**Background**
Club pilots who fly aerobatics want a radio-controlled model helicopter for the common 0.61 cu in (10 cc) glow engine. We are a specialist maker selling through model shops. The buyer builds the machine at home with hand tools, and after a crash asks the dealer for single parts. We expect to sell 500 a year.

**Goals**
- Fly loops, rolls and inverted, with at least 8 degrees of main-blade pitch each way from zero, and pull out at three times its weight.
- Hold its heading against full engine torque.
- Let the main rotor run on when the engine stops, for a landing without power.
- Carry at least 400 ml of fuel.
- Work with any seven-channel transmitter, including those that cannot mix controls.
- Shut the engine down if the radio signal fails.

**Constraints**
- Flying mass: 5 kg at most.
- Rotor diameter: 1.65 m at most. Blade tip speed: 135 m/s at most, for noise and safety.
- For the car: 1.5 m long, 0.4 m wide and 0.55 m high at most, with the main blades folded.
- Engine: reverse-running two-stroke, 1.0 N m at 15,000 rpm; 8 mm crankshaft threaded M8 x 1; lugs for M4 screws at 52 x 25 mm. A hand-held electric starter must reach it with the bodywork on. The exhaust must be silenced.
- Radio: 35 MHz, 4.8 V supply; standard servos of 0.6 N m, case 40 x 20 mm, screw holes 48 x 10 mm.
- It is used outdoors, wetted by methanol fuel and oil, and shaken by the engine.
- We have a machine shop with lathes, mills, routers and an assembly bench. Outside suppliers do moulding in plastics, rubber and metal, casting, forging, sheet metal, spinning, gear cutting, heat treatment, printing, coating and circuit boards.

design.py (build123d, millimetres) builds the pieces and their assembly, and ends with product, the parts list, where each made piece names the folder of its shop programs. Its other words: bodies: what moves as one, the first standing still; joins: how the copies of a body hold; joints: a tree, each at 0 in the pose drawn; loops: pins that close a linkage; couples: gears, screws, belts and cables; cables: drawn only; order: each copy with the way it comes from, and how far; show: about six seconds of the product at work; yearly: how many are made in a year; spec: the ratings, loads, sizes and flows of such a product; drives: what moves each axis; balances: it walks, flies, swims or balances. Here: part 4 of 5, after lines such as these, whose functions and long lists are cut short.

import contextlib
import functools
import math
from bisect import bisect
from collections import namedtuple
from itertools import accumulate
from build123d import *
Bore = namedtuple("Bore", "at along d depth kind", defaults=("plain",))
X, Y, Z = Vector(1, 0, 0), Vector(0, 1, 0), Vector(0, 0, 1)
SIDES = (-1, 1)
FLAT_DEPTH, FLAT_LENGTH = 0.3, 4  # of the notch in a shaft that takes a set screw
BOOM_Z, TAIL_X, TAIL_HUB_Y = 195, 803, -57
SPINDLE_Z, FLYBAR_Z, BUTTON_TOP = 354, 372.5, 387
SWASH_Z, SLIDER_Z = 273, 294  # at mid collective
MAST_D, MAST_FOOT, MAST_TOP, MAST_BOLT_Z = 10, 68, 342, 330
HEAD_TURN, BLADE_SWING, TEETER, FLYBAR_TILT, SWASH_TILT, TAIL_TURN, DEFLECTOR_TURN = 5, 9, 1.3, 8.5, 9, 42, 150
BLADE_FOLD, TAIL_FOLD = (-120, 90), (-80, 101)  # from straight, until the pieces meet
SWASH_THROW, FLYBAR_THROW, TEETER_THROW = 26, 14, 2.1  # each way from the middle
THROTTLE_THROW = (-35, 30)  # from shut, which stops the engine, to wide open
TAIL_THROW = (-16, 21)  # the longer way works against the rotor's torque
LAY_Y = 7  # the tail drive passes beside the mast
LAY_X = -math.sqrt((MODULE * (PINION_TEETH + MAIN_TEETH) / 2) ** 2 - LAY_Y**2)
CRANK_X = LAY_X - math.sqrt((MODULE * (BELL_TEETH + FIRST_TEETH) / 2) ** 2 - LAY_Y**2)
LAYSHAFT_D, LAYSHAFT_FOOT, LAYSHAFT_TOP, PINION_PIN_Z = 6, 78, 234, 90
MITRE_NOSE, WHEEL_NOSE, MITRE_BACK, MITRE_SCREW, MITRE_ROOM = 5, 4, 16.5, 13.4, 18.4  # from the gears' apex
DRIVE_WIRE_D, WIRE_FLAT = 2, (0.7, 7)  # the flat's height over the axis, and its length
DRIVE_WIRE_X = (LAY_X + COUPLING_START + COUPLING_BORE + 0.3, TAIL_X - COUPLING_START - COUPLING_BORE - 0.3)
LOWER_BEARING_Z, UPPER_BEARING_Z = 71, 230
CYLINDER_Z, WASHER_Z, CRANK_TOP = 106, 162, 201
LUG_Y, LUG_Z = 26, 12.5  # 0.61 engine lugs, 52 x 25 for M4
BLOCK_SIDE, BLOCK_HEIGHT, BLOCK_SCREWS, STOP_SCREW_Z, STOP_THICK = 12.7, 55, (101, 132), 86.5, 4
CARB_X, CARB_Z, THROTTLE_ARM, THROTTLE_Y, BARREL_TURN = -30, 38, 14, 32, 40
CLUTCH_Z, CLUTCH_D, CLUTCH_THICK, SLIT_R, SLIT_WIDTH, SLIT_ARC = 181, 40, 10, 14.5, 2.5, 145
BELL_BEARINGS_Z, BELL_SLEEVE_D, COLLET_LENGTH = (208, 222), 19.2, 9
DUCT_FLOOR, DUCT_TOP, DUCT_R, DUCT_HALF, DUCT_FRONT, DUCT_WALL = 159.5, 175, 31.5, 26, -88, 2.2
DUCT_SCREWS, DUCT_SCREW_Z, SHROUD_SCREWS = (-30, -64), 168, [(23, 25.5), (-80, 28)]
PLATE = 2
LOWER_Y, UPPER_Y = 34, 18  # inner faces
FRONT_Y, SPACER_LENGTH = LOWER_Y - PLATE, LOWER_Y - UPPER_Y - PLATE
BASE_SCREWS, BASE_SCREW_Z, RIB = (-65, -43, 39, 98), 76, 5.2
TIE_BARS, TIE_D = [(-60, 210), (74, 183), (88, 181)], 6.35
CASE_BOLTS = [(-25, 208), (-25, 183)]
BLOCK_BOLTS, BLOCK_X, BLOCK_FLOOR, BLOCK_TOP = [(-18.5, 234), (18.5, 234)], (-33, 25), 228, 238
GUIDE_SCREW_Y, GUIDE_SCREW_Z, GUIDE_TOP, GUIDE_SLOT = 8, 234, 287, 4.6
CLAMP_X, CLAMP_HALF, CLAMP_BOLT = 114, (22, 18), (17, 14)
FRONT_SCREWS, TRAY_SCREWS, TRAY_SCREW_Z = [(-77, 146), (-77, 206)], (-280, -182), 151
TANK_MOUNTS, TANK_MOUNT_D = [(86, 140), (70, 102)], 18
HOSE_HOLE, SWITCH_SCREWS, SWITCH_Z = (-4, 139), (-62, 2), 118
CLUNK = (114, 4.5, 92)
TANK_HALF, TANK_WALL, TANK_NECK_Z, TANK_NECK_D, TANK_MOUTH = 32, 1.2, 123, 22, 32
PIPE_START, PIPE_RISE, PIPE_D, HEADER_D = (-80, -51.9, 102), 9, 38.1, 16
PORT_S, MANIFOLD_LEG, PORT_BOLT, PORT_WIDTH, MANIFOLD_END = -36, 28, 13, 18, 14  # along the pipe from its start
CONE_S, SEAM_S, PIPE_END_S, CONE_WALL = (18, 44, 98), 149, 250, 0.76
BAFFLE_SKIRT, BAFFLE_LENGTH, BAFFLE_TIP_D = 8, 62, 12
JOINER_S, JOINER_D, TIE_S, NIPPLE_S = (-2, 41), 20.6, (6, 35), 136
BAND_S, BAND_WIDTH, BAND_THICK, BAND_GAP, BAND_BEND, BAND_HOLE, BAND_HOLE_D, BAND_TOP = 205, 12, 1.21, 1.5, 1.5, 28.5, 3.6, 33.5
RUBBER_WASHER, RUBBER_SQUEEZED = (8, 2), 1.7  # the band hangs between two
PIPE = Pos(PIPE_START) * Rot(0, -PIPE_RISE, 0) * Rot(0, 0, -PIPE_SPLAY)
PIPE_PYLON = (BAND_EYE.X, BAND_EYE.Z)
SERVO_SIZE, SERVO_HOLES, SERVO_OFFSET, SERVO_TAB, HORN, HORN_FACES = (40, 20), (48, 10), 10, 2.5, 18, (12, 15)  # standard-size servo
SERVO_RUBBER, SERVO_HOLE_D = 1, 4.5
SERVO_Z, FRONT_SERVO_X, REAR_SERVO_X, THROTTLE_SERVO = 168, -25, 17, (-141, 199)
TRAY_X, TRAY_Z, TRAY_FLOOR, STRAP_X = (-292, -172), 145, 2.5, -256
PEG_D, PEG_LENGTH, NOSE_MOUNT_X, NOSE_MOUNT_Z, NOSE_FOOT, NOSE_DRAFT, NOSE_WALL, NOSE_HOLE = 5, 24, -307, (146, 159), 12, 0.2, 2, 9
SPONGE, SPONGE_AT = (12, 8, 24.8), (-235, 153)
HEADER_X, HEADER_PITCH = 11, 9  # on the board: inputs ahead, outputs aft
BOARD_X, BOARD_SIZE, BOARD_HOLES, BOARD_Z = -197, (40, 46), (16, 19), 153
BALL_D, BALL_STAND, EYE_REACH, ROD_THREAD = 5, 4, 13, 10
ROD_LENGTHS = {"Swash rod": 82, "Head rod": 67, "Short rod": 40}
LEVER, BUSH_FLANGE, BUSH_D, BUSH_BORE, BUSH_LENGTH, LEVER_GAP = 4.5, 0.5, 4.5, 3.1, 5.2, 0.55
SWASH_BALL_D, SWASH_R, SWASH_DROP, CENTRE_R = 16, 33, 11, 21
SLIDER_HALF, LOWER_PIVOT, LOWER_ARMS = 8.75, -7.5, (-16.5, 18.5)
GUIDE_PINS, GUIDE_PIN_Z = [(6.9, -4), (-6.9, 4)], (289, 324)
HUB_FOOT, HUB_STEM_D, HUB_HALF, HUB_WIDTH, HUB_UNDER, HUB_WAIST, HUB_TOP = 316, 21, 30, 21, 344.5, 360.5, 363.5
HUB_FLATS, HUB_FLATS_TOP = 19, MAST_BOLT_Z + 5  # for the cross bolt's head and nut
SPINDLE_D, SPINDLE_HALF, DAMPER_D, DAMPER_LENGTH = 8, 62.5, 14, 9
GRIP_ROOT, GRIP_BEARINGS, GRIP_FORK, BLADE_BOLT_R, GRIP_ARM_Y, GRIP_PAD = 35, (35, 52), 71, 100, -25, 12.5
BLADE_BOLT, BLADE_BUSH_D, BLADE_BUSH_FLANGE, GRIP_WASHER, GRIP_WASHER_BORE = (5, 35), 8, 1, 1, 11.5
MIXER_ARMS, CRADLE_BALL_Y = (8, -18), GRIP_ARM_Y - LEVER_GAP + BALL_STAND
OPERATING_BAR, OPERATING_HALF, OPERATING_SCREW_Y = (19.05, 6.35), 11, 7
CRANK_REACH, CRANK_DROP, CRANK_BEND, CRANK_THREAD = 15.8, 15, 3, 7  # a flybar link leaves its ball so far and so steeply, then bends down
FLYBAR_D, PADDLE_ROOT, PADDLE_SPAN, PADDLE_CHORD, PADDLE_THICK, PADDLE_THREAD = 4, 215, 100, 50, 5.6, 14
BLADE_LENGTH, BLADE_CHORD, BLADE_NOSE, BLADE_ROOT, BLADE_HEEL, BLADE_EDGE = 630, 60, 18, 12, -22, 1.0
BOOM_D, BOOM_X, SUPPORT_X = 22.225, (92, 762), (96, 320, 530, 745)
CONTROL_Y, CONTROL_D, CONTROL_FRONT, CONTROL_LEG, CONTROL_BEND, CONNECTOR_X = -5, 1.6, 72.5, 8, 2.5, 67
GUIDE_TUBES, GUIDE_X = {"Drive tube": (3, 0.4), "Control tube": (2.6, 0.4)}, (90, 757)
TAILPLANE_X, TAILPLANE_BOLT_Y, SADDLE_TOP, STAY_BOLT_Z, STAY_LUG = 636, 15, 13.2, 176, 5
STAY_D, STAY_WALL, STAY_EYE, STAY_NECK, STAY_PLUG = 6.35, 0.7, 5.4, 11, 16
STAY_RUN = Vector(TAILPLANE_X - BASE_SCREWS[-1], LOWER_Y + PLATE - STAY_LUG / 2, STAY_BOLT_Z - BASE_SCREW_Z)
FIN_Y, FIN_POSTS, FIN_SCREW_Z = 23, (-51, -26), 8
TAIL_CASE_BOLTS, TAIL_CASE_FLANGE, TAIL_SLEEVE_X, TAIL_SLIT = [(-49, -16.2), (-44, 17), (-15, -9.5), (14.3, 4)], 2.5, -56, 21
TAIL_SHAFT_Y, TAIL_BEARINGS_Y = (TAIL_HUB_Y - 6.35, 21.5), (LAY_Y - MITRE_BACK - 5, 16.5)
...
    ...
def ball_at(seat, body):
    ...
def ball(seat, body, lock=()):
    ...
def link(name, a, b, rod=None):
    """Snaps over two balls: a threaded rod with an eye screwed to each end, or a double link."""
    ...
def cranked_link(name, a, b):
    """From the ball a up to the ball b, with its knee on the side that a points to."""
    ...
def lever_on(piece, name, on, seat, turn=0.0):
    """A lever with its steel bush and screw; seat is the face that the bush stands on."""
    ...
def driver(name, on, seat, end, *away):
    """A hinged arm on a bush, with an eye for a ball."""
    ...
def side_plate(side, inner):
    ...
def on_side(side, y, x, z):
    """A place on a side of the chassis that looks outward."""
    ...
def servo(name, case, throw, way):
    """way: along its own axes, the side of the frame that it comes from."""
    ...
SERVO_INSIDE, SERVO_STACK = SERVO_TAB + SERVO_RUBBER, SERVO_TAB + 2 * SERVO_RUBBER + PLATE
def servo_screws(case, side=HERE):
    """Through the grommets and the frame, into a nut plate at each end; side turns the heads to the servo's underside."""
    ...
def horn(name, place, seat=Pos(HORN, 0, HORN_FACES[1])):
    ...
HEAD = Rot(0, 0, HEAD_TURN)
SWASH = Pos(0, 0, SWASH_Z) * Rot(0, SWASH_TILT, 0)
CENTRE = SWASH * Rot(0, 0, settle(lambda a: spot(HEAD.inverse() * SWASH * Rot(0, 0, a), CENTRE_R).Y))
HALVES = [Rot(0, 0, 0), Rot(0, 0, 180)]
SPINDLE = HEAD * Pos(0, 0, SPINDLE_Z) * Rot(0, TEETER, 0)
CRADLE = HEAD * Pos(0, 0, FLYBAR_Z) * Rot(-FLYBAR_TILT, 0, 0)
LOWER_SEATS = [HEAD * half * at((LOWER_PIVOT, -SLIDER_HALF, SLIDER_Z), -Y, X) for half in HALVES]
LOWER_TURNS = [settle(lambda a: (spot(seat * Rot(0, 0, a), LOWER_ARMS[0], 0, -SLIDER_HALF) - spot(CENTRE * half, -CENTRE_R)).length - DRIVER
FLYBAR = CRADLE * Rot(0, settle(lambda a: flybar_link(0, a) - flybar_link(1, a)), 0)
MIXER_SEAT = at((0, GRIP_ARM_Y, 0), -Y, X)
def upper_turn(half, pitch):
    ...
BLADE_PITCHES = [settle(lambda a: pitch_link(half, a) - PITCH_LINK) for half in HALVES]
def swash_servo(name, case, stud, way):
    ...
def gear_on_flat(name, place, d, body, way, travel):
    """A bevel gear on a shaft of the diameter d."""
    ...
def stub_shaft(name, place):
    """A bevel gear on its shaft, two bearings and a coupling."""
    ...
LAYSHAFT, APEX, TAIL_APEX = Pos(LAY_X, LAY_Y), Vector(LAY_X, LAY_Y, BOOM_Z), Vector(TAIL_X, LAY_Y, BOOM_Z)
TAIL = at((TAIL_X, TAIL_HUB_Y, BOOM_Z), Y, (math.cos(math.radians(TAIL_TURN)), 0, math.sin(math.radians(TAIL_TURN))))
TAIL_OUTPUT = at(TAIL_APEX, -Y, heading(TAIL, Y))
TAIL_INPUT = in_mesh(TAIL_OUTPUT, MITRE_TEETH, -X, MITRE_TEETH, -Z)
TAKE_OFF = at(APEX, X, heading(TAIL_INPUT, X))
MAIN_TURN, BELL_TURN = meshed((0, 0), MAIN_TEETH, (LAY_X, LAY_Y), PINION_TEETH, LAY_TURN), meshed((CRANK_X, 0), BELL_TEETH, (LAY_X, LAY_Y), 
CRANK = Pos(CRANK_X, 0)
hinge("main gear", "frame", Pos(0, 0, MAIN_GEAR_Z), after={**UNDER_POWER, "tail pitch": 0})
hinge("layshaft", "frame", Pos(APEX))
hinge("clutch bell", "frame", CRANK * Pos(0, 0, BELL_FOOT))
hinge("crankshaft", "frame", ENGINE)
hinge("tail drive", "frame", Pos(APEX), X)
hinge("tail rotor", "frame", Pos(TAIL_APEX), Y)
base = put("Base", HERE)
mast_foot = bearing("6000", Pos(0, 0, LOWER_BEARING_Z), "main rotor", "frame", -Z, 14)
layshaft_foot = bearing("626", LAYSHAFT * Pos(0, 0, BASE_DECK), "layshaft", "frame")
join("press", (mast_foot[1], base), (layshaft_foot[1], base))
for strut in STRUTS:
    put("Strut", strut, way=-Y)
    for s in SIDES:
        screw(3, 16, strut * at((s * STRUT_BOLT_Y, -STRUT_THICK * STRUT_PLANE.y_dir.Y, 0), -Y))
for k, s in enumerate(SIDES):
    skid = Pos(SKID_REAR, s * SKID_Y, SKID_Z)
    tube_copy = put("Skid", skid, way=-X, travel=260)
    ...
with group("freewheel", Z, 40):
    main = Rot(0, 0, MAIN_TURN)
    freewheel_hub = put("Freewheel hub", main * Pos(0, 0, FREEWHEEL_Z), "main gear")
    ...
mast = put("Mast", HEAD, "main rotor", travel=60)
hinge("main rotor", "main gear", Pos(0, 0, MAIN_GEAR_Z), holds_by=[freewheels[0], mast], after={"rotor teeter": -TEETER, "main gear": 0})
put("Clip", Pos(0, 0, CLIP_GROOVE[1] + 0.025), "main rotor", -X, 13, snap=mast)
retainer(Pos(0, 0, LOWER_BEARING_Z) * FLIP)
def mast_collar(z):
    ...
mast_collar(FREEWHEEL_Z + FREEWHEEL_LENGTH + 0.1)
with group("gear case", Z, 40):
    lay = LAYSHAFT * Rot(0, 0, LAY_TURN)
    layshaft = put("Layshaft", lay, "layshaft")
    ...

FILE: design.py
with group("bearing block", Z, 120):
    bearing_block = put("Bearing block", HERE)
    mast_top = bearing("6000", Pos(0, 0, UPPER_BEARING_Z), "main rotor", "frame")
    join("press", (mast_top[1], bearing_block))
    retainer(Pos(0, 0, BLOCK_TOP))
    put("Swash guide", at((BLOCK_X[0] - PLATE, 0, 0), X, Y), way=-Z)
    for s in SIDES:
        screw(3, 8, at((BLOCK_X[0] - PLATE, s * GUIDE_SCREW_Y, GUIDE_SCREW_Z), -X))
mast_collar(BLOCK_TOP)

# ================================================================ upper frames
UPPER_OUT = UPPER_Y + PLATE
put("Upper frame", side_plate(1, UPPER_Y), way=-Z)
for x, z in TIE_BARS:
    put("Tie bar", on_side(-1, -UPPER_Y, x, z), travel=38)
clamp_halves = [put("Boom clamp", at((CLAMP_X, 0, BOOM_Z), Y * s, X), way=X, travel=50) for s in (1, -1)]
put("Upper frame", side_plate(-1, UPPER_Y))

for x, z in (*CASE_BOLTS, *BLOCK_BOLTS, *CLAMP_BOLTS):
    bolt(3, 45, on_side(-1, UPPER_OUT, x, z), 2 * UPPER_OUT)

# ================================================================ tail
TAIL_CASE = Pos(TAIL_X, 0, BOOM_Z)
TAIL_AT = lambda y: Pos(0, y - TAIL_HUB_Y, 0) * TAIL
with group("tail", X, 120):
    boom = put("Boom", at((BOOM_X[0], 0, BOOM_Z), X, Y), clamp=clamp_halves)
    with group("guide tubes", X, 680):
        guides = [put(name, at((GUIDE_X[0], y, BOOM_Z), X), way=X) for name, y in zip(GUIDE_TUBES, (LAY_Y, CONTROL_Y))]
        for x in SUPPORT_X:
            put("Boom support", at((x, 0, BOOM_Z), X, Y), travel=GUIDE_X[1] - x + 2, glue=[boom, *guides])
    put("Control wire", Pos(CONTROL_FRONT, CONTROL_Y, BOOM_Z), "control wire", X, 710)
    with group("tail input", X, 780):
        tail_input, rear_coupling = stub_shaft("Small bore mitre gear", TAIL_INPUT)
        put("Drive wire", TAKE_OFF * Pos(0, 0, DRIVE_WIRE_X[0] - LAY_X), "tail drive", -Z, 8)
        set_screw(3, 4, rear_coupling, COUPLING_BORES[1], 5.5 - WIRE_FLAT[0], "tail drive", "Coupling-2")
    with group("tail output", X, 20):
        tail_shaft = put("Tail shaft", at((TAIL_X, 0, BOOM_Z), Y, heading(TAIL, Y)), "tail rotor")
        tail_output = gear_on_flat("Mitre gear", TAIL_OUTPUT, LAYSHAFT_D, "tail rotor", -Z, 34)
        put("Bearing spacer", at(TAIL_APEX - Y * MITRE_NOSE, Y), "tail rotor", travel=22)
        for y, way in zip(TAIL_BEARINGS_Y, (-Z, Z)):
            join("glue", (bearing("686", at((TAIL_X, y, BOOM_Z), Y), "tail rotor", "frame", way, 56)[0], tail_shaft))
    put("Tail case base", TAIL_CASE * FLIP, clamp=boom)
    put("Tail case top", TAIL_CASE, clamp=boom)
    for x, y in TAIL_CASE_BOLTS:
        screw(2, 8, TAIL_CASE * Pos(x, y, TAIL_CASE_FLANGE))
    put("Fin", side_plate(1, FIN_Y), way=-Z)
    for x in FIN_POSTS:
        for s in SIDES:
            screw(3, 8, on_side(1, FIN_Y + PLATE, TAIL_X + x, BOOM_Z + s * FIN_SCREW_Z))
    with group("tail slider", -Y, 45):
        slider_sleeve = put("Slider sleeve", TAIL_AT(RING_Y + 4) * FLIP, "tail slider")
        with group("slider ring", -Y, 26):
            ring = at((TAIL_X, RING_Y, BOOM_Z), -Y, -Z)
            rings = bearing("688", ring * Pos(0, 0, -2.5), "tail slider", hinge("slider ring", "tail slider", ring))
            put("Slider ring", ring, "slider ring", travel=10, overmould=rings[1])
        join("glue", (rings[0], slider_sleeve))
        put("Yoke", TAIL_AT(YOKE_Y), "tail slider", -Z, 18, glue=slider_sleeve)
        put("Circlip 8", TAIL_AT(YOKE_Y - 2.75) * FLIP, "tail slider", travel=10, snap=slider_sleeve)
    bellcrank, bellcrank_seat = Pos(BELLCRANK_X, BELLCRANK_Y, BOOM_Z - BELLCRANK_DROP), Pos(BELLCRANK_X, BELLCRANK_Y, BOOM_Z - TAIL_CASE_FLANGE) * FLIP
    with group("bellcrank", -Z, 12):
        put("Bellcrank", bellcrank, hinge("bellcrank", "frame", bellcrank))
        put("Bellcrank bush", bellcrank_seat, way=-Z, travel=18)
    bolt(3, 30, bellcrank_seat * Pos(0, 0, BELLCRANK_BUSH), BELLCRANK_BUSH + TAIL_CASE_FLANGE + BELLCRANK_LUG)
    tail_balls = []
    with group("tail hub", -Y, 15):
        put("Tail hub", TAIL * at((0, 0, 0), X, Y), "tail rotor")
        for k, half in enumerate(HALVES):
            grip, name = TAIL * half, f"tail grip {k + 1}"
            hinge(name, "tail rotor", grip, X)
            for x in (TAIL_HUB_HALF, TAIL_HUB_HALF + 4):
                bearing("684", grip * at((x, 0, 0), X), "tail rotor", name, travel=4)
            step([copy_of("Tail thrust race housing washer", grip * at((TAIL_RACE_X, 0, 0), X), name),
                  copy_of("Tail thrust race shaft washer", grip * at((TAIL_STACK - TAIL_THRUST[1], 0, 0), X), "tail rotor")], heading(grip, X), 4)
            put("Thrust sleeve", grip * at((TAIL_SCREW_SEAT, 0, 0), -X), "tail rotor", -Z, 6)
            screw(4, 20, grip * at((TAIL_SCREW_SEAT, 0, 0), X), "tail rotor", lock="Tail hub-1")
            for side in (HERE, FLIP):
                put("Tail grip half", grip * side, name, travel=10)
            for side in (HERE, FLIP):
                screw(2, 8, grip * side * Pos(TAIL_GRIP_SCREW[0], -TAIL_GRIP_SCREW[1], TAIL_GRIP_EAR), name)
            tail_balls.append(ball(grip * at(TAIL_GRIP_BORES[0].at, -X), name))
            fold = hinge(f"tail blade fold {k + 1}", name, grip * Pos(TAIL_BOLT_R, 0), range=list(TAIL_FOLD), holds_by=[latest("Tail grip half"), f"Tail blade-{k + 1}"])
            put("Tail blade", grip * Pos(TAIL_BOLT_R, 0) * FLIP, fold, X, 20)
            bolt(3, 18, grip * Pos(TAIL_BOLT_R, 0, TAIL_GRIP_THICK), 2 * TAIL_GRIP_THICK, name)
    set_screw(3, 4, TAIL * at((0, 0, 0), X, Y), TAIL_HUB_BORES[1], 6.35 - LAYSHAFT_D / 2 + FLAT_DEPTH, "tail rotor", "Tail hub-1")
    for k, half in enumerate(HALVES):
        driver(f"tail link {k + 1}", "tail slider", TAIL_AT(YOKE_Y) * half * at((TAIL_BALL[0], YOKE_HALF, 0), Y), tail_balls[k], heading(TAIL, X) * 20)
set_screw(3, 4, front_coupling, COUPLING_BORES[1], 5.5 - WIRE_FLAT[0], "tail drive", "Coupling-1")
leaving(Z * -15, Y * 60)
for s in SIDES:
    screw(3, 10, on_side(s, UPPER_OUT, CLAMP_X, BOOM_Z))
# The tail servo stands on four pylons, wholly between the frames and away from the pipe.
TAIL_SERVO, UNDER_HORN = at((REAR_SERVO_X, PYLON_LENGTH + SERVO_RUBBER - LOWER_Y, SERVO_Z), Y, Z), Pos(HORN, 0, HORN_FACES[0]) * FLIP
with group("wire connector", -X, 12.5):
    CONNECTOR = Pos(CONNECTOR_X, CONTROL_Y, BOOM_Z)
    connector = put("Wire connector", CONNECTOR, "control wire")
    wire_ball = ball(CONNECTOR * at(CONNECTOR_BORES[1].at, -Y), "control wire", connector)
leaving(Z * -40, Y * -60)
for b in CONNECTOR_BORES[2:]:
    set_screw(2, 3, CONNECTOR, b, (CONNECTOR_BAR[1] - CONTROL_D) / 2, "control wire", connector)
link("tail servo link", ball_at(TAIL_SERVO * UNDER_HORN, "tail pitch"), wire_ball, "Short rod")
leaving(Z * -40)
JOINTS += [{"name": "control wire", "type": "slide", "on": "frame", "moves": "control wire", "at": [CLAMP_X, CONTROL_Y, BOOM_Z], "axis": xyz(X)},
           {"name": "tail slider", "type": "turn-slide", "on": "tail rotor", "moves": "tail slider", "at": [TAIL_X, RING_Y, BOOM_Z], "axis": xyz(Y)}]
LOOPS += [{"type": "slot", "between": ["bellcrank", body], "at": xyz(spot(bellcrank, *pin, z)), "axis": xyz(Z), "along": xyz(way)}
          for body, way, pin, z in (("slider ring", X, BELLCRANK_SLIDER, LEVER / 2), ("control wire", Y, BELLCRANK_WIRE, BELLCRANK_HEIGHT - CONTROL_BEND))]

# ================================================================ engine
with group("engine", -X, 60):
    CARB = ENGINE * Pos(CARB_X, 0, CARB_Z)
    engine, crankshaft, *_ = step([copy_of("Engine", ENGINE), copy_of("Crankshaft", ENGINE, "crankshaft"), copy_of("Carburettor", CARB),
                                   copy_of("Throttle barrel", CARB, hinge("throttle barrel", "frame", CARB, Y))], Z, 10)
    for half in HALVES:
        put("Engine block", Pos(CRANK_X + BLOCK_SIDE / 2, 0) * half * Pos(0, LOWER_Y - BLOCK_SIDE / 2), way=heading(half, X))
    for a in SIDES:
        for b in SIDES:
            screw(4, 16, ENGINE * at((-5, a * LUG_Y, b * LUG_Z), -X), lock=f"Engine block-{1 + (a < 0)}")
    throttle_ball = ball(CARB * at(THROTTLE_BORES[0].at, Y), "throttle barrel", "Throttle barrel-1")
    put("Duct", CRANK, travel=75)
    collet = put("Collet", CRANK * Pos(0, 0, WASHER_Z), "crankshaft", travel=42)
    with group("fan", Z, 42):
        fan = CRANK * Pos(0, 0, WASHER_Z)
        fan_hub = put("Fan hub", fan, "crankshaft")
        put("Fan", fan, "crankshaft", overmould=fan_hub)
        for place in DOWELS:
            put("Pin 3x12", fan * Pos(place + Z * (FAN_HUB_TOP - 6)), "crankshaft", travel=7, press=fan_hub)
    join("press", (fan_hub, collet))  # wedged on the taper by the pillar
    put("Top shroud", CRANK * Pos(0, 0, DUCT_TOP))
    for x, y in SHROUD_EARS:
        put("Tapping screw 2.2x6.5", CRANK * Pos(x, y, DUCT_TOP + 2), travel=7)
    clutch = put("Clutch", CRANK * Pos(0, 0, CLUTCH_Z), "crankshaft")
    pillar = put("Pillar", CRANK * Pos(0, 0, CLUTCH_Z + CLUTCH_THICK), "crankshaft", glue=crankshaft)  # thread lock, as the engine runs backward
    with group("clutch bell", Z, 46):
        bell = CRANK * Pos(0, 0, BELL_FOOT) * Rot(0, 0, BELL_TURN)
        bell_pinion = put("Bell pinion", bell, "clutch bell")
        drum = put("Bell", bell, "clutch bell", -Z, overmould=bell_pinion)
        lining = put("Lining", CRANK * Pos(0, 0, BELL_RIM), "clutch bell", -Z, glue=drum)
        put("Bell spacer", bell * Pos(0, 0, 5), "crankshaft", travel=15)
        for z, way, travel in zip(BELL_BEARINGS_Z, (-Z, Z), (36, 6)):
            join("glue", (bearing("688", CRANK * Pos(0, 0, z), "crankshaft", "clutch bell", way, travel)[1], bell_pinion))
    put("Starter nut", CRANK * Pos(0, 0, NUT_Z), "crankshaft", glue=pillar)
for s in SIDES:
    screw(3, 16, at((STOP_X + STOP_THICK, s * STOP_Y, STOP_SCREW_Z), X), lock=f"Engine block-{1 + (s < 0)}")

# ================================================================ front frames and radio
for s in SIDES:
    with group(f"front frame {s:+}", Y * s, 40):
        front_frame = put("Front frame", side_plate(s, FRONT_Y))
        put("Sponge", on_side(s, LOWER_Y, *SPONGE_AT), glue=front_frame)
        if s > 0:
            case = at((THROTTLE_SERVO[0], FRONT_Y - SERVO_INSIDE, THROTTLE_SERVO[1]), Y, -Z)
            servo("throttle", case, list(THROTTLE_THROW), -Z)
            servo_screws(case)
            throttle_horn = horn("throttle", at(case.position, Y, X))
    for x in DUCT_SCREWS:
        screw(3, 8, on_side(s, LOWER_Y, CRANK_X + x, DUCT_SCREW_Z))
BOARD_TOP, BATTERY_SOCKET = BOARD_Z + 1.6, Pos(BOARD_X, 0, TRAY_Z - 6)
with group("radio tray", -X, 130):
    tray = put("Radio tray", HERE)
    with group("mixer board", Z, 20):
        board = put("Mixer board", Pos(BOARD_X, 0, BOARD_Z))
        # Both rows have their signal pins outward, so the keys of the outputs face the other way.
        header_places = [Pos(BOARD_X + end * HEADER_X, k * HEADER_PITCH, BOARD_TOP) * half for end, half in zip(SIDES, HALVES) for k in (-1, 0, 1)]
        headers = [put("Servo socket", place, solder=board) for place in header_places]
    for x, y in BOARD_SCREWS:
        put("Tapping screw 2.2x6.5", Pos(x, y, BOARD_TOP), travel=7)
    for place, socket in zip(header_places, headers):
        put("Servo plug", place * Pos(0, 0, SOCKET_HEIGHT - SOCKET_DEPTH), press=socket)
    receiver = put("Receiver", Pos(STRAP_X, 0, TRAY_Z + TRAY_FLOOR + PAD), glue=put("Radio pad", Pos(STRAP_X, 0, TRAY_Z + TRAY_FLOOR), glue=tray))
    for y in SOCKETS:
        put("Servo plug", Pos(STRAP_X + SOCKET_X, y, STRAP_Z[1] - SOCKET_DEPTH), press=receiver)
    FAIL_SAFE_AT = Pos(STRAP_X - 19, 0, STRAP_Z[1])  # on the receiver, ahead of the strap
    put("Fail-safe unit", FAIL_SAFE_AT * Pos(0, 0, PAD), glue=put("Fail-safe pad", FAIL_SAFE_AT, glue=receiver))
    put("Battery", Pos(STRAP_X, 0, STRAP_Z[0]), way=-Z, glue=put("Radio pad", Pos(STRAP_X, 0, TRAY_Z - PAD), way=-Z, glue=tray))
    put("Battery plug", BATTERY_SOCKET * at((0, 1, 3), -Y, X), travel=10, press=put("Battery socket", BATTERY_SOCKET, way=-Z, glue=tray))
    STEPS[-1].append({"put": [copy_of("Strap", Pos(STRAP_X, 0))], "in_place": "threaded"})
    JOINS.append(["Strap-1", "Battery-1", "tie"])
for s in SIDES:
    for x in TRAY_SCREWS:
        screw(3, 8, on_side(s, LOWER_Y, x, TRAY_SCREW_Z))
link("throttle link", throttle_horn, throttle_ball, "Short rod")

# ================================================================ tank, lower frames and servos
LOWER_OUT = LOWER_Y + PLATE
PANEL_Y = LOWER_OUT + SPACER_LENGTH
SWITCH, swash_horns = on_side(1, PANEL_Y, SWITCH_X, SWITCH_Z), {}
for s in SIDES:
    if s > 0:
        with group("tank", Y, 75):
            tank = put("Tank", at((0, 0, 0), -Y, X))
            put("Clunk", at(CLUNK, -X, Y), way=Vector(-CLUNK[1], CLUNK[2] - TANK_NECK_Z, 0).normalized(), travel=math.hypot(CLUNK[1], TANK_NECK_Z - CLUNK[2]))
            leaving(X * -110)
            put("Tank stopper", at((TANK_MOUTH, 0, TANK_NECK_Z), -X, Y), travel=16, press=tank)
            for x, z in TANK_MOUNTS:
                for side in SIDES:
                    put("Tank mount", on_side(side, LOWER_Y, x, z), travel=8)
    with group(f"lower frame {s:+}", Y * s, 45):
        put("Lower frame", side_plate(s, LOWER_Y))
        case = at((FRONT_SERVO_X, s * (LOWER_Y - SERVO_INSIDE), SERVO_Z), Y * s, Z)
        name = "right servo" if s > 0 else "left servo"
        arm = swash_servo(name, case, SWASH_STUDS[1 + (s > 0)], -Z)
        servo_screws(case)
        swash_horns[s] = horn(name, arm)
        screw(3, 8, on_side(s, LOWER_Y, *CANOPY_PYLON) * FLIP, lock=put("Pylon", on_side(s, LOWER_OUT, *CANOPY_PYLON)))
        if s < 0:
            feet = [TAIL_SERVO * Pos(x, y, -SERVO_RUBBER - PYLON_LENGTH) for x, y in SERVO_SCREWS]
            legs = [put("Pylon", foot) for foot in feet]
            for foot, leg in zip(feet, legs):
                washer_and_screw(3, 8, foot * Pos(0, 0, -PLATE) * FLIP, lock=leg)
            servo("tail pitch", TAIL_SERVO, list(TAIL_THROW), Z)
            for foot, leg in zip(feet, legs):
                screw(3, 12, foot * Pos(0, 0, PYLON_LENGTH + SERVO_STACK - PLATE), kind="Button screw", lock=leg)
            pipe_pylon = put("Pylon", on_side(s, LOWER_OUT, *PIPE_PYLON))
            screw(3, 8, on_side(s, LOWER_Y, *PIPE_PYLON) * FLIP, kind="Button screw", lock=pipe_pylon)
            put("Hose grommet", on_side(s, LOWER_Y + PLATE / 2, *HOSE_HOLE), travel=6)
        else:
            # The rear servo comes out from outside, and a driver then reaches the tail servo's horn through its window.
            case = at((REAR_SERVO_X, LOWER_OUT + SERVO_INSIDE, SERVO_Z), -Y, Z)
            arm = swash_servo("rear servo", case, SWASH_STUDS[0], -Z)
            servo_screws(case, FLIP)
            swash_horns[0] = horn("rear servo", arm)
            with group("switch plate", Y, 20):
                put("Switch plate", side_plate(s, PANEL_Y))
                step([copy_of("Switch", SWITCH), copy_of("Switch knob", SWITCH, "switch")], -Y, 10)
                for b in SWITCH_BORES:
                    screw(2, 6, SWITCH * Pos(b.at) * Pos(0, 0, PLATE))
                put("Panel nut", on_side(s, PANEL_Y + PLATE, GLOW_X, SWITCH_Z), travel=5, glue=put("Glow socket", on_side(s, PANEL_Y, GLOW_X, SWITCH_Z), way=-Z, travel=10))
                put("Panel nut M8", on_side(s, PANEL_Y, CHARGE_X, SWITCH_Z) * FLIP, travel=12, glue=put("Charge socket", on_side(s, PANEL_Y + PLATE, CHARGE_X, SWITCH_Z), travel=14))
            for x in SWITCH_SCREWS:
                put("Spacer", on_side(s, LOWER_OUT, x, SWITCH_Z), way=Y, travel=14)
                bolt(3, 25, on_side(s, PANEL_Y + PLATE, x, SWITCH_Z), SPACER_LENGTH + 2 * PLATE, kind="Button screw")
    for x in BASE_SCREWS[:-1]:
        washer_and_screw(3, 10, on_side(s, LOWER_OUT, x, BASE_SCREW_Z))
    for k, (x, z) in enumerate(TIE_BARS, 1):
        if x < 0:
            put("Spacer", on_side(s, UPPER_OUT, x, z), way=X, travel=25)
            leaving(Y * s * 20)
        else:
            put("Spacer", on_side(s, UPPER_OUT, x, z), way=Y * -s, travel=45)
        washer_and_screw(3, 25, on_side(s, LOWER_OUT, x, z), lock=f"Tie bar-{k}")
    for x, z in FRONT_SCREWS:
        bolt(3, 10, on_side(s, LOWER_OUT, x, z), 2 * PLATE)
        if z < DUCT_FLOOR:
            leaving(X * -24, Y * s * 40)
    for z in BLOCK_SCREWS:
        washer_and_screw(4, 12, on_side(s, LOWER_OUT, CRANK_X + BLOCK_SIDE / 2, z), lock=f"Engine block-{1 + (s < 0)}")
    if s < 0:
        horn("tail pitch", TAIL_SERVO, UNDER_HORN)
JOINTS.append({"name": "switch", "type": "slide", "on": "frame", "moves": "switch", "at": xyz(SWITCH.position), "axis": xyz(X), "range": [0, 5], "holds_by": ["Switch knob-1", "Switch-1"]})

# ================================================================ tailplane, stays and gyro
SADDLE = Pos(TAILPLANE_X, 0, BOOM_Z)
put("Stay clamp", SADDLE * FLIP, clamp=boom)
put("Tailplane clamp", SADDLE, clamp=boom)
put("Tailplane", SADDLE * Pos(0, 0, SADDLE_TOP))
for s in SIDES:
    screw(3, 14, SADDLE * FLIP * Pos(0, s * TAILPLANE_BOLT_Y, STAY_CLAMP_BOSS))
    screw(3, 8, SADDLE * Pos(0, s * TAILPLANE_BOLT_Y, SADDLE_TOP + PLATE))
for s in SIDES:
    foot, run = Vector(BASE_SCREWS[-1], s * (LOWER_OUT + STAY_EYE / 2), BASE_SCREW_Z), Vector(STAY_RUN.X, -s * STAY_RUN.Y, STAY_RUN.Z)
    with group(f"stay {s:+}", Y * s, 20):
        stay = put("Stay", at(foot + run.normalized() * STAY_NECK, run))
        for end, way, axis in ((foot, run.normalized(), Y * -s), (foot + run, -run.normalized(), Y * s)):
            put("Stay end", at(end, axis - way * axis.dot(way), way), way=-X, travel=20, glue=stay)
    screw(3, 14, on_side(s, LOWER_OUT + STAY_EYE, BASE_SCREWS[-1], BASE_SCREW_Z))
bolt(3, 25, on_side(-1, STAY_LUG / 2 + STAY_EYE, TAILPLANE_X, STAY_BOLT_Z), STAY_LUG + 2 * STAY_EYE)
GYRO_AT = Pos(CLAMP_X - 3, 0, BOOM_Z + CLAMP_HALF[1])
put("Gyro", GYRO_AT * Pos(0, 0, PAD), glue=put("Gyro pad", GYRO_AT, glue=clamp_halves))

# ================================================================ swashplate and head
JOINTS += [{"name": "swivel ball", "type": "slide", "on": "main rotor", "moves": "swivel ball", "at": [0, 0, SWASH_Z], "axis": xyz(Z)},
           {"name": "centre ring", "type": "ball", "on": "swivel ball", "moves": "centre ring", "at": [0, 0, SWASH_Z], "axis": xyz(heading(SWASH))},
           {"name": "slider", "type": "slide", "on": "main rotor", "moves": "slider", "at": [0, 0, SLIDER_Z], "axis": xyz(Z)}]
with group("swashplate", Z, 100):
    centre_ring = put("Centre ring", CENTRE, "centre ring")
    put("Swivel ball", Pos(0, 0, SWASH_Z), "swivel ball", -heading(SWASH), 26)
    put("Ball retainer", CENTRE, "centre ring", -Z, 18, press=centre_ring)
    with group("main ring", -heading(SWASH), 12):
        main_ring = put("Main ring", SWASH, hinge("main ring", "centre ring", SWASH))
        inner, outer = bearing("6805", SWASH * Pos(0, 0, -15), "centre ring", "main ring", -Z)
        JOINS += [[inner, centre_ring, "glue"], [outer, main_ring, "press"]]
        retainer(SWASH * Pos(0, 0, -15) * Rot(0, 180, 0), "Swash retainer", RING_SCREWS, "main ring")
        swash_balls = [ball(SWASH * at(*stud), "main ring") for stud in SWASH_STUDS]
        put("Pin 3x20", SWASH * at((-21.5, 0, -SWASH_DROP), -X), "main ring", travel=7, glue=main_ring)
    put("Circlip 25", CENTRE * Pos(0, 0, -15.05) * FLIP, "centre ring", travel=5, snap=centre_ring)
    pin = settle(lambda r: spot(SWASH, -r, 0, -SWASH_DROP).X - BLOCK_X[0] + PLATE / 2)
    guide_bush = SWASH * at((-pin, 0, -SWASH_DROP), -X)
    put("Guide bush", guide_bush, "guide bush", travel=14)
    centre_balls = [ball(CENTRE * at(b.at, -b.along), "centre ring", centre_ring) for b in CENTRE_RING_BORES]
JOINTS.append({"name": "guide bush", "type": "slide", "on": "main ring", "moves": "guide bush", "at": xyz(guide_bush.position), "axis": xyz(heading(guide_bush))})
LOOPS.append({"type": "slot", "between": ["frame", "guide bush"], "at": xyz(guide_bush.position), "axis": xyz(X), "along": xyz(Z)})
for k, s in enumerate((0, -1, 1)):
    link(("rear link", "left link", "right link")[k], swash_horns[s], swash_balls[k], "Swash rod")
    if not s:
        leaving(X * 10, Z * 110)

lower_balls = []
with group("slider", Z, 60):
    put("Slider", HEAD * Pos(0, 0, SLIDER_Z), "slider")
    for k, (seat, turn) in enumerate(zip(LOWER_SEATS, LOWER_TURNS)):
        mixer = lever_on("Lower mixer", f"lower mixer {k + 1}", "slider", seat, turn)
        lower_balls.append(ball(mixer * Pos(LOWER_ARMS[1], 0, LEVER), f"lower mixer {k + 1}"))
        driver(f"swash driver {k + 1}", f"lower mixer {k + 1}", mixer * Pos(LOWER_ARMS[0], 0) * FLIP, centre_balls[2 - 2 * k])

with group("hub", Z, 60):
    hub = put("Hub", HEAD, "main rotor")
    for x, y in GUIDE_PINS:
        put("Pin 2x35", HEAD * Pos(x, y, GUIDE_PIN_Z[0]), "main rotor", -Z, 10, press=hub)
    dampers = [put("Damper", HEAD * half * at((HUB_HALF - DAMPER_LENGTH, 0, SPINDLE_Z), X), "main rotor", travel=12) for half in HALVES]
    # The spindle rocks in the dampers until it meets the hub.
    spindle = put("Spindle", SPINDLE * at((0, 0, 0), X), "rotor teeter", travel=100)
    hinge("rotor teeter", "main rotor", SPINDLE, Y, range=[round(s * TEETER_THROW - TEETER, 1) for s in SIDES], holds_by=[dampers[0], spindle])
bolt(3, 25, HEAD * at((0, -HUB_FLATS / 2, MAST_BOLT_Z), -Y, X), HUB_FLATS, "main rotor")

flybar_balls, cradle_balls = [], []
with group("cradle", Z, 40):
    put("Cradle", CRADLE, hinge("flybar teeter", "main rotor", CRADLE, X, range=[FLYBAR_TILT - FLYBAR_THROW, FLYBAR_TILT + FLYBAR_THROW], holds_by="load", after=UNDER_POWER))
    for half in HALVES:
        cradle_balls.append(ball(CRADLE * half * at((MIXER_ARMS[1], CRADLE_LUG_Y, 0), Y), "flybar teeter"))
        put("Pivot bush", CRADLE * half * at((HUB_HALF, 0, 0), X), "main rotor", -Z, 6)
    with group("operating arm", -heading(CRADLE), 20):
        operating_arm = put("Operating arm", FLYBAR, hinge("flybar", "flybar teeter", FLYBAR, Y))
        flybar_balls = [ball(FLYBAR * half * at(OPERATING_BORES[1].at, X), "flybar", operating_arm) for half in HALVES]
    put("Flybar", FLYBAR * at((0, -FLYBAR_LENGTH / 2, 0), Y, X), "flybar", travel=280)
    for b in OPERATING_BORES[2:]:
        set_screw(3, 8, FLYBAR, b, (OPERATING_BAR[0] - FLYBAR_D) / 2 + FLAT_DEPTH, "flybar", operating_arm)
    for half in HALVES:
        put("Paddle", FLYBAR * half * at((0, -PADDLE_ROOT, 0), Z, -Y), "flybar", X, 16, glue="Flybar-1")
for k, half in enumerate(HALVES):
    screw(3, 10, CRADLE * half * at((HUB_HALF + BUSH_LENGTH, 0, 0), X), "main rotor", lock=hub)
    cranked_link(f"flybar link {k + 1}", lower_balls[k], flybar_balls[k])

for k, (half, pitch) in enumerate(zip(HALVES, BLADE_PITCHES)):
    arm = lambda x: SPINDLE * half * at((x, 0, 0), X)
    grip, name, mixer_name = SPINDLE * half * Rot(pitch, 0, 0), f"blade pitch {k + 1}", f"upper mixer {k + 1}"
    put("Conical shim", arm(GRIP_ROOT - SHIM_LENGTH), "rotor teeter", travel=34)
    with group(name, heading(arm(0)), 30):
        grip_copy = put("Grip", grip, hinge(name, "rotor teeter", grip, X))
        put("Grip spacer", arm(GRIP_BEARINGS[0] + 5), "rotor teeter", -Z, 20)
        put("Grip washer", arm(GRIP_LEDGE), name, travel=60)
        for x, way in zip(GRIP_BEARINGS, (-Z, Z)):
            join("press", (bearing("688", arm(x), "rotor teeter", name, way, 8 if x == GRIP_ROOT else 60)[1], grip_copy))
    step([copy_of("Thrust race housing washer", arm(GRIP_BEARINGS[1] + 5), name), copy_of("Thrust race shaft washer", arm(SPINDLE_HALF - 1.6), "rotor teeter")], heading(arm(0)), 56)
    put("Safety washer", arm(SPINDLE_HALF), "rotor teeter", travel=50)
    put("Screw M4x10", arm(SPINDLE_HALF + 2), "rotor teeter", travel=56, glue=spindle)
    for side in (HERE, FLIP):
        put("Cheek bush", grip * side * Pos(BLADE_BOLT_R, 0, GRIP_PAD), name, travel=8, press=grip_copy)
    with group(mixer_name, heading(grip, -Y), 12):
        mixer = grip * MIXER_SEAT * Pos(0, 0, LEVER_GAP) * Rot(0, 0, upper_turn(half, pitch))
        put("Upper mixer", mixer, hinge(mixer_name, name, mixer))
        put("Pivot bush", grip * MIXER_SEAT, name, -Z, 6)
        outer, inner = ball(mixer * Pos(MIXER_ARMS[0], 0, LEVER), mixer_name), ball(mixer * Pos(MIXER_ARMS[1], 0) * FLIP, mixer_name)
    put("Nut M3", grip * MIXER_SEAT * Pos(0, 0, -LEVER) * FLIP, name, Y, 9)
    screw(3, 16, grip * MIXER_SEAT * Pos(0, 0, BUSH_LENGTH), name)
    link(f"pitch link {k + 1}", outer, centre_balls[3 - 2 * k], "Head rod")
    link(f"double link {k + 1}", inner, cradle_balls[k])

# ================================================================ exhaust
ON_PIPE = lambda s: PIPE * at((s, 0, 0), X, Z)
manifold = put("Manifold", PIPE * Pos(PORT_S, 0), way=MANIFOLD_FACE.z_dir, glue=engine)  # bedded on silicone sealant
for b in MANIFOLD_BORES:
    screw(3, 10, PIPE * Pos(PORT_S, 0) * at(b.along * 4 + b.at, b.along), lock=engine)
joiner = put("Joiner", ON_PIPE(JOINER_S[0]), travel=20, press=manifold)
PYLON_END = LOWER_OUT + PYLON_LENGTH
with group("tuned pipe", heading(PIPE, X), 26):
    cone = put("Pipe cone", ON_PIPE(CONE_S[0]), press=joiner)
    put("Pressure nipple", PIPE * Pos(NIPPLE_S, 0, PIPE_D / 2), weld=cone)
    baffle = put("Pipe baffle", ON_PIPE(SEAM_S - 3 + BAFFLE_LENGTH) * FLIP, way=-Z, travel=10)
    barrel = put("Pipe barrel", ON_PIPE(SEAM_S), travel=BAFFLE_LENGTH, weld=[cone, baffle])
    pipe_end = put("Pipe end", ON_PIPE(PIPE_END_S), weld=barrel)
    put("Pipe band", ON_PIPE(BAND_S), travel=80, clamp=barrel)
    put("Deflector", ON_PIPE(PIPE_END_S + 6) * Rot(0, 0, DEFLECTOR_TURN), travel=20, clamp=pipe_end)
EARS = BAND_GAP + 2 * BAND_THICK
for y, way in ((PYLON_END, X), (PYLON_END + RUBBER_SQUEEZED + EARS, Z)):
    put("Rubber washer", on_side(-1, y - (RUBBER_WASHER[1] - RUBBER_SQUEEZED) / 2, *PIPE_PYLON), way=way, travel=12)
screw(3, 14, on_side(-1, PYLON_END + 2 * RUBBER_SQUEEZED + EARS, *PIPE_PYLON), lock=pipe_pylon)
for s in TIE_S:
    STEPS[-1].append({"put": [copy_of("Cable tie", ON_PIPE(s - 1.8))], "in_place": "tied"})
    JOINS.append([BODIES["frame"][-1], joiner, "clamp"])

# ================================================================ canopy and blades
SCREEN_GRIP = SCREEN_WALL + SCREEN_GAP + CANOPY_WALL + 0.25
with group("canopy", -X, 360):
    left = put("Left canopy", HERE)
    right = put("Right canopy", HERE, way=Y, glue=left)
    put("Screen", HERE, way=Vector(-0.5, 0, 1).normalized(), travel=60)
    for x, z in SCREEN_SCREWS:
        point, out = canopy_point(x, z)
        point += out * (SCREEN_GAP + SCREEN_WALL)
        for s in SIDES:
            seat = at((point.X, -s * point.Y, point.Z), (out.X, -s * out.Y, out.Z))
            put("Nut M2", seat * Pos(0, 0, -SCREEN_GRIP) * FLIP, travel=3, glue=screw(2, 4, seat))
            leaving(Y * -spot(seat, z=-SCREEN_GRIP - 3).Y, Z * (160 - z), X * 520)
    with group("nose mount", X, 370):
        put("Nose mount", HERE, glue=[left, right])
        put("Nose grommet", at((NOSE_MOUNT_X - NOSE_WALL / 2, 0, TRAY_Z + TRAY_FLOOR), X), travel=6)
    point, out = canopy_point(*CANOPY_PYLON, -CANOPY_WALL / 2)
    out -= Y
    for s in SIDES:
        put("Grommet", at((point.X, -s * point.Y, point.Z), (out.X, -s * out.Y, out.Z)), travel=6)
for s in SIDES:
    screw(3, 12, on_side(s, PYLON_END + 4.5, *CANOPY_PYLON), kind="Button screw")
for k, (half, pitch) in enumerate(zip(HALVES, BLADE_PITCHES)):
    root, name = SPINDLE * half * Rot(pitch, 0, 0) * Pos(BLADE_BOLT_R, 0), f"blade pitch {k + 1}"
    fold = hinge(f"blade fold {k + 1}", name, root, range=[end - BLADE_SWING for end in BLADE_FOLD], holds_by=[f"Grip-{k + 1}", f"Root doubler-{2 * k + 1}"],
                 after={"flybar teeter": FLYBAR_TILT, **UNDER_POWER})
    with group(fold, heading(root, X), 40):
        blade = root * Rot(0, 0, BLADE_SWING)
        spar = put("Main blade", blade, fold)
        put("Trailing edge", blade, fold, Y, glue=spar)
        put("Blade lead", blade, fold, -Z, 10, glue=spar)
        STEPS[-1].append({"put": [copy_of("Groove filler", blade, fold)], "in_place": "poured"})
        join("glue", (latest("Groove filler"), spar))
        for z, way in ((DOUBLER_Z, Z), (-DOUBLER_Z - PLATE, -Z)):
            put("Root doubler", blade * Pos(0, 0, z), fold, way, 10, glue=spar)
        put("Root bush", root * Pos(0, 0, 0.05 - BLADE_ROOT / 2), fold, glue=spar)
    put("Blade bolt", root * FLIP * Pos(0, 0, GRIP_PAD + BLADE_BUSH_FLANGE), name, travel=BLADE_BOLT[1] + 0.5)
    put("Nut M5", root * Pos(0, 0, GRIP_PAD + BLADE_BUSH_FLANGE), name, travel=9)

# ================================================================ the pieces
NYLON, LAMINATE, ALLOY, STEEL = "PA6-GF30", "phenolic laminate", "aluminium 6061-T6", "free-cutting steel 11SMnPb30"
BLACK, CARBON, PURPLE, WHITE = "#17171a plastic", "#1b1c20 plastic", "#a3228f anodised aluminium", "#f2f1ea plastic"
FILM = "#f4f4f0 paint"
PIECES = {}


def made(name, material, finish, bores=(), rolled=()):
    PIECES[name] = {"folder": name.lower().replace(" ", "_").replace("-", "_"), "material": material, "finish": finish}
    if threads(bores) + threads(rolled):
        PIECES[name]["threads"] = threads(bores) + threads(rolled, True)


def bought(name, what, finish=None, material=None, grams=None, bores=(), rolled=(), **more):
    PIECES[name] = {key: value for key, value in {"bought": what, "finish": finish, "material": material, "grams": grams, "threads": threads(bores) + threads(rolled, True), **more}.items() if value}


def both_ends(d, length, reach):
    return [Bore((0, 0, 0), Z, d, reach, "tap"), Bore((0, 0, length), -Z, d, reach, "tap")]


for name, bores in {"Strut": STRUT_BORES, "Base": BASE_BORES, "Bearing block": BEARING_BLOCK_BORES, "Boom clamp": CLAMP_BORES, "Radio tray": TRAY_BORES, "Fan": (), "Duct": DUCT_BORES, "Top shroud": (),
                    "Bell": (), "Gear case": (), "Gear case cover": (), "Main ring": MAIN_RING_BORES, "Slider": SLIDER_BORES, "Lower mixer": arm_bores(LOWER_ARMS),
                    "Upper mixer": arm_bores(MIXER_ARMS), "Driver arm": DRIVER_BORES, "Grip": GRIP_BORES, "Cradle": CRADLE_BORES, "Paddle": PADDLE_BORES,
                    "Tailplane clamp": TAILPLANE_CLAMP_BORES, "Stay clamp": STAY_CLAMP_BORES, "Stay end": (), "Tail case top": TAIL_TOP_BORES, "Tail case base": TAIL_BASE_BORES, "Tail grip half": TAIL_GRIP_BORES,
                    "Slider ring": (), "Yoke": YOKE_BORES, "Bellcrank": ()}.items():
    made(name, NYLON, BLACK, bores)
for name in ("Lower frame", "Upper frame", "Front frame"):
    made(name, ALLOY, "#1b1c20 anodised aluminium")
for name in ("Swash guide", "Switch plate", "Bearing retainer", "Boom support", "Tailplane", "Fin"):
    made(name, LAMINATE, CARBON)
for name, bores in {"Skid": (), "Boom": (), "Stay": (), "Hub": HUB_CROSS_BORES, "Tail hub": TAIL_HUB_TAPS + TAIL_HUB_BORES, "Centre ring": CENTRE_RING_BORES}.items():
    made(name, ALLOY, PURPLE, bores)
for name, bores in {"Tie bar": post_bores(2 * UPPER_Y), "Pylon": post_bores(PYLON_LENGTH), "Servo nut plate": NUT_PLATE_BORES, "Spacer": (), "Engine block": ENGINE_BLOCK_BORES,
                    "Freewheel hub": FREEWHEEL_BORES, "Coupling": COUPLING_BORES, "Pipe barrel": (), "Pipe end": (), "Pressure nipple": (), "Control tube": (), "Bearing spacer": (), "Grip spacer": ()}.items():
    made(name, ALLOY, "aluminium", bores)
for name, bores in {"Collet": (), "Guide bush": (), "Swivel ball": (), "Ball retainer": (), "Root bush": (), "Slider sleeve": (), "Wire connector": CONNECTOR_BORES}.items():
    made(name, "brass C360", "brass", bores)
for name, bores in {"Mast collar": COLLAR_BORES, "Starter nut": NUT_BORES, "Pivot bush": (), "Driver bush": (), "Conical shim": (), "Safety washer": ()}.items():
    made(name, STEEL, "steel", bores)
for name in ("Mast", "Pinion"):
    made(name, "steel C45", "steel")
for name, bores in {"Clutch": (), "Layshaft": (), "Stub shaft": (), "Tail shaft": (), "Spindle": SPINDLE_BORES, "Mitre gear": MITRE_BORES, "Small bore mitre gear": MITRE_BORES}.items():
    made(name, "alloy steel 42CrMo4", "steel", bores)
for name, length in ROD_LENGTHS.items():
    made(name, "stainless steel 304", "stainless steel", rolled=both_ends(2, length, ROD_THREAD))
made("Pillar", STEEL, "steel", PILLAR_BORES, [Bore((0, 0, PILLAR_THREAD[1]), -Z, 8, PILLAR_THREAD[1] - PILLAR_THREAD[0], "tap")])
made("Flybar", "stainless steel 304", "stainless steel", rolled=both_ends(FLYBAR_D, FLYBAR_LENGTH, PADDLE_THREAD + 2))
made("Drive wire", "spring steel", "steel")
made("Control wire", "spring steel", "steel")
made("Drive tube", "brass C260", "brass")
made("First gear", "acetal (POM)", WHITE, FIRST_GEAR_BORES)
made("Main gear", "acetal (POM)", BLACK)
made("Lining", LAMINATE, "#7a4a26 plastic")
made("Skid cap", "PA6", BLACK)
made("Tail blade", NYLON, WHITE)
made("Main blade", "beech", FILM)
made("Damper", "rubber NBR", "black rubber")
made("Tank mount", "rubber NBR", "black rubber")
made("Tank", "HDPE", WHITE)
made("Manifold", "aluminium A356", "aluminium")
made("Pipe cone", "aluminium 3003-H14", "aluminium")
made("Pipe band", "aluminium 5052-H32", PURPLE)
made("Left canopy", "ABS", WHITE)
made("Right canopy", "ABS", WHITE)
made("Screen", "PVC", "clear")
made("Mixer board", "FR4", "green plastic")
made("Operating arm", ALLOY, "#1b1c20 anodised aluminium", OPERATING_BORES)
made("Fan hub", ALLOY, "aluminium")
made("Bell spacer", ALLOY, "aluminium")
made("Bell pinion", "steel C45", "steel")
for name in ("Take-off wheel", "Take-off pinion"):
    made(name, "alloy steel 42CrMo4", "steel", MITRE_BORES)
for name in ("Grip washer", "Cheek bush", "Bellcrank bush"):
    made(name, STEEL, "steel")
made("Flybar rod", "stainless steel 304", "stainless steel", rolled=[Bore(flybar_rod_path() @ end, flybar_rod_path() % end * (1 - 2 * end), 2, CRANK_THREAD + 3 * end, "tap") for end in (0, 1)])
made("Swash retainer", LAMINATE, CARBON)
made("Root doubler", LAMINATE, FILM)
made("Trailing edge", "cedar", FILM)
made("Pipe baffle", "aluminium 3003-H14", "aluminium")
made("Nose mount", "ABS", WHITE)
made("Thrust sleeve", STEEL, "steel")

STANDARDS = {"Screw": "ISO4762", "Button screw": "ISO7380", "Set screw": "ISO4026", "Tapping screw": "TAPPING", "Pin": "ISO2338", "Stud": "ROD"}
for name in PLACES:
    kind, _, size = name.rpartition(" ")
    if kind in STANDARDS and size[-1].isdigit():
        bought(name, f"{STANDARDS[kind]} {size}", "blackened steel" if "crew" in kind else None)
    elif kind == "Nut":
        bought(name, f"{'ISO4032' if size == 'M2' else 'ISO10511'} {size}")
    elif size == "ring" and name.split()[1] == "R3":
        bought(name, "ball bearing R3, 3/16 x 1/2 x 5/32 in", "steel", "bearing steel 100Cr6", 0.8 if "inner" in name else 1.9)
    elif size == "ring" and name.startswith("Bearing"):
        bought(name, "BEARING " + name.split()[1])
bought("Clip", "DIN6799 8", flexible=True)
for d, grams in ((8, 0.2), (25, 1.9)):
    bought(f"Circlip {d}", f"circlip DIN 471 for a shaft of {d}", "blackened steel", "spring steel", grams, flexible=True)
bought("Pin 2x12", "slotted spring pin ISO 8752, 2 x 12", "blackened steel", "spring steel", 0.2)
bought("Pin 3x24", "hardened dowel pin ISO 8734, 3 m6 x 24", "steel", "bearing steel 100Cr6", 1.3)
for d, length, grams in ((3, 8, 1), (3, 10, 1.1), (3, 25, 1.8), (4, 12, 2.4)):
    bought(f"Washer screw M{d}x{length}", f"socket cap screw M{d} x {length} with captive washer, ISO 10644", "zinc steel", "steel", grams, rolled=[Bore((0, 0, -length), Z, d, length - 1, "tap")])
bought("Large washer", "large washer ISO 7093, 3.2 x 9 x 0.8", "zinc steel", "steel", 0.3)
bought("Blade bolt", "rotor blade bolt M5 x 35, class 12.9, plain shank 24", "blackened steel", "alloy steel 42CrMo4", 7, rolled=[Bore((0, 0, -BLADE_BOLT[1]), Z, BLADE_BOLT[0], 11, "tap")])
bought("Blade lead", "lead strip 3.8 x 3, cut to match the blades", "#6d7076 paint", "lead", 43)
bought("Groove filler", "epoxy resin filler", FILM, "epoxy resin", 2)
bought("Roller freewheel", "drawn-cup roller clutch HF1012, 10 x 14 x 12", "steel", "bearing steel 100Cr6", 4)
bought("Long bush", "sintered bush 10 x 14 x 10", "bronze", "sintered bronze", 5)
bought("Short bush", "sintered bush 10 x 14 x 6", "bronze", "sintered bronze", 3)
for name, grams in (("Thrust race housing washer", 2.6), ("Thrust race shaft washer", 1.5)):
    bought(name, "thrust ball bearing F8-16M with shim", "steel", "bearing steel 100Cr6", grams)
for name, grams in (("Tail thrust race housing washer", 0.9), ("Tail thrust race shaft washer", 0.6)):
    bought(name, "thrust ball bearing F5-10M with shim", "steel", "bearing steel 100Cr6", grams)
bought("Link ball", "5 mm link ball on an M2 stud", "steel", "steel", 0.7, rolled=[Bore((0, 0, 0), -Z, 2, 4, "tap")])
# A link's eye is a nylon ring 1.6 thick, which springs over its ball.
bought("Ball link", "nylon ball link, 5 mm, M2", BLACK, "PA6", 0.25, [Bore((EYE_REACH, 0, 0), -X, 2, EYE_REACH - 4.8, "tap")], flexible=True)
bought("Double link", "nylon double ball link, 5 mm", BLACK, "PA6", 0.4, flexible=True)
ENGINE_NAME, SERVO_NAME = "two-stroke glow motor 0.61 cu in, reverse-running, with carburettor", "standard servo 4.8 V 0.6 N m, 40 x 20"
bought("Engine", ENGINE_NAME, "aluminium", "aluminium", 450, ENGINE_BORES)
bought("Crankshaft", ENGINE_NAME, "steel", "steel", 100, rolled=[Bore((0, 0, CRANK_TOP - CYLINDER_Z), -Z, 8, 14, "tap")])
bought("Carburettor", ENGINE_NAME, "aluminium", "aluminium", 38)
bought("Throttle barrel", ENGINE_NAME, "steel", "steel", 14, THROTTLE_BORES)
bought("Servo", SERVO_NAME, BLACK, "ABS", 44)
bought("Servo output", SERVO_NAME, WHITE, "PA6", 2)
bought("Servo horn", "splined servo horn, 18 mm", BLACK, "PA6", 1, HORN_BORES)
bought("Servo grommet", "servo grommet with its eyelet", "black rubber", "rubber NBR", 0.2)
bought("Receiver", "35 MHz PCM receiver with fail-safe, 7 channels, 4.8 V", "#6b2430 plastic", "ABS", 45)
bought("Fail-safe unit", "fail-safe unit for one servo lead, 4.8 V", BLACK, "ABS", 10)
bought("Fail-safe pad", "double-sided foam tape 2 mm", "black foam", "foam", 0.2)
bought("Aerial", "base-loaded whip aerial 35 MHz", BLACK, "PA6", 5)
bought("Servo socket", "keyed three-pin servo socket 3 A, to solder", BLACK, "PA6", 0.4)
for name in ("Battery plug", "Battery socket"):
    bought(name, f"keyed two-pole {name.lower()} 8 A", "#c0281e plastic", "PA6", 1)
bought("Servo plug", "keyed three-pin servo plug 3 A", BLACK, "PA6", 0.4)
bought("Battery", "NiCd battery pack 4.8 V 1700 mAh, vented cells, 4 A resettable fuse", "#3b3f8f plastic", "PVC", 220)
bought("Gyro", "piezo gyro sensor 4.8 V", "#e8d21c plastic", "ABS", 40)
bought("Switch", "changeover slide switch 6 V 5 A", BLACK, "ABS", 7, SWITCH_BORES)
bought("Switch knob", "changeover slide switch 6 V 5 A", BLACK, "ABS", 1)
bought("Glow socket", "remote glow socket 1.5 V 4 A", "brass", "brass", 5, rolled=[Bore((0, 0, PLATE + 4), -Z, 6, 4.5, "tap")])
bought("Panel nut", "panel nut M6 x 0.75", "brass", "brass", 0.5, [Bore((0, 0, 0), Z, 6, 2, "tap")])
bought("Charge socket", "JACK 5.5x2.1")
bought("Panel nut M8", "panel nut M8 x 1", "brass", "brass", 0.6, [Bore((0, 0, 0), Z, 8, 2, "tap")])
bought("Nose grommet", "rubber grommet 5 x 9", "black rubber", "rubber NBR", 0.5)
bought("Clunk", "fuel pickup weight for a 2 mm line", "brass", "brass", 4)
bought("Hose grommet", "rubber grommet 7 x 10", "black rubber", "rubber NBR", 0.4)
bought("Rubber washer", "silicone washer 3 x 8 x 2", "black rubber", "silicone", 0.1)
bought("Tank stopper", "glow-fuel tank stopper with two brass tubes", "black rubber", "silicone", 9)
bought("Joiner", "silicone exhaust hose, 16 bore", "#c9c6bd rubber", "silicone", 7)
bought("Deflector", "silicone exhaust deflector with ties, 12 bore", "#8b8d88 rubber", "silicone", 6)
bought("Cable tie", "cable tie 3.6", WHITE, "PA6", 0.5, flexible=True)
bought("Strap", "hook-and-loop strap 16", "black fabric", "fabric", 4, flexible=True)
bought("Grommet", "rubber grommet 3 x 7", "black rubber", "rubber NBR", 0.4)
bought("Radio pad", "double-sided foam tape 2 mm", "black foam", "foam", 0.5)
bought("Gyro pad", "double-sided foam tape 2 mm", "black foam", "foam", 0.2)
bought("Sponge", "self-adhesive sponge strip 12 x 25", "black foam", "foam", 0.6)


def copies(name, piece):
    return [place * piece for place in PLACES[name]]


def cable(d, finish, *points):
    """Through points of the frame; it leaves each end toward the next point."""
    points = [Vector(p) for p in points]
    ways = [(b - a).normalized() for a, b in zip(points, points[1:])]
    return {"d": d, "finish": finish, "through": [["frame", xyz(p), xyz((a + b).normalized())] for p, a, b in zip(points, ways[:1] + ways, ways + ways[-1:])]}


def plug(k):
    top = Vector(STRAP_X + SOCKET_X, SOCKETS[k], STRAP_Z[1] - SOCKET_DEPTH + PLUG_HEIGHT)
    return top + Z * 3, top


def header(end, k):
    top = Vector(BOARD_X + end * HEADER_X, k * HEADER_PITCH, BOARD_TOP + SOCKET_HEIGHT - SOCKET_DEPTH + PLUG_HEIGHT)
    return top + Z * 5, top


def left_loom(k):
    return [(x, y - 2 * k, z) for x, y, z in ((-44, -25, 135), (-62, -26, 140), (-90, -26, 140), (-102, -29, 140), (-120, -39, 143), (-160, -40, 156))]


def right_loom(k):
    return [(x, 42.5 + 2 * (k % 2), z + 2.4 * (k // 2)) for x, z in ((-46, 129), (-75, 135), (-120, 133), (-160, 133))]


LEAD, LIVE, HOSE = (1.4, "black rubber"), (1.4, "red rubber"), (4, "#6fb98a rubber")
# Rail: 4.8 V from the pack, 4 A at the peak, behind the pack's 4 A fuse; through the battery plug (8 A) and the switch (5 A, in the red core), on wire
# that bears 5 A, to the receiver's bus, which it enters by two plugs of 3 A each. Switched off, the pack lies on the charge socket.
# Receiver: collective, roll and pitch go to the mixer board (J1 to J3), throttle through the fail-safe unit to its servo, rudder to the gyro. The whip is its aerial;
# when the signal fails or the pack runs low, it shuts the throttle.
# Mixer board: J4 to J6 drive the left, right and rear servos, 0.7 A each at stall; the gyro drives the tail servo.
# Each servo has its own driver and potentiometer. Closing the throttle stops the engine; the switch cuts the servos.
# Fuel: clunk, feed line, carburettor; the line hangs out in a loop, where it is parted for filling, and goes round behind the engine, away from the manifold.
# Pressure: nipple on the pipe, hose, top of the tank.
# Glow plug: 1.5 V, 4 A from the starter box, through the socket, for starting only; its return is the crankcase.
CABLES = [
    *(cable(*wire, (STRAP_X + BATTERY[0] / 2, -15 + 2 * s, 131), (-205, -16 + 2 * s, 131), (-200 - 2 * s, -22, 136), (BOARD_X - 2 * s, -19, 142), (BOARD_X - 2 * s, -13, 142)) for s, wire in zip(SIDES, (LIVE, LEAD))),
    cable(*LIVE, (BOARD_X + 3, 7, 142), (BOARD_X + 3, 13, 141), (-183, 34, 132), *right_loom(0)[::-1], (-26, 43, 130), (SWITCH_X, 43, 127), (SWITCH_X, 43, 123.5)),
    *(cable(*LIVE, (-11, 46 + k, 123.5), (-11, 46 + k, 127), (-19, 46 + k, 132), *right_loom(1 + 2 * k), (-195, 43 + 2 * k, 150), (-215, 36, 172 + 4 * k), (-228, 19 - 23 * k, 187 + 6 * k), *plug(6 - 6 * k)) for k in (0, 1)),
    *(cable(*LEAD, (BOARD_X - 2 - k, 7, 142), (BOARD_X - 2 - k, 13, 141), (-201 - 2 * k, 31, 136), (-203 - 2 * k, 40, 144), (-207 - 2 * k, 39, 162), (-219 - 2 * k, 31, 178), (-231, 17 - 21 * k, 187 + 6 * k),
            *(p - X * 2.5 for p in plug(6 - 6 * k))) for k in (0, 1)),
    cable(*LIVE, (-21, 41.5, 123.5), (-21, 41.5, 126), (-32, 40, 127), (CHARGE_X + 5, 40.5, 123), (CHARGE_X + 2.3, 40.5, SWITCH_Z + 2.3)),
    cable(*LEAD, (BOARD_X, 7, 142), (BOARD_X, 13, 141), (-186, 35, 135), *right_loom(4)[:0:-1], (-58, 41, 128), (CHARGE_X - 2.3, 40.5, SWITCH_Z + 2.3)),
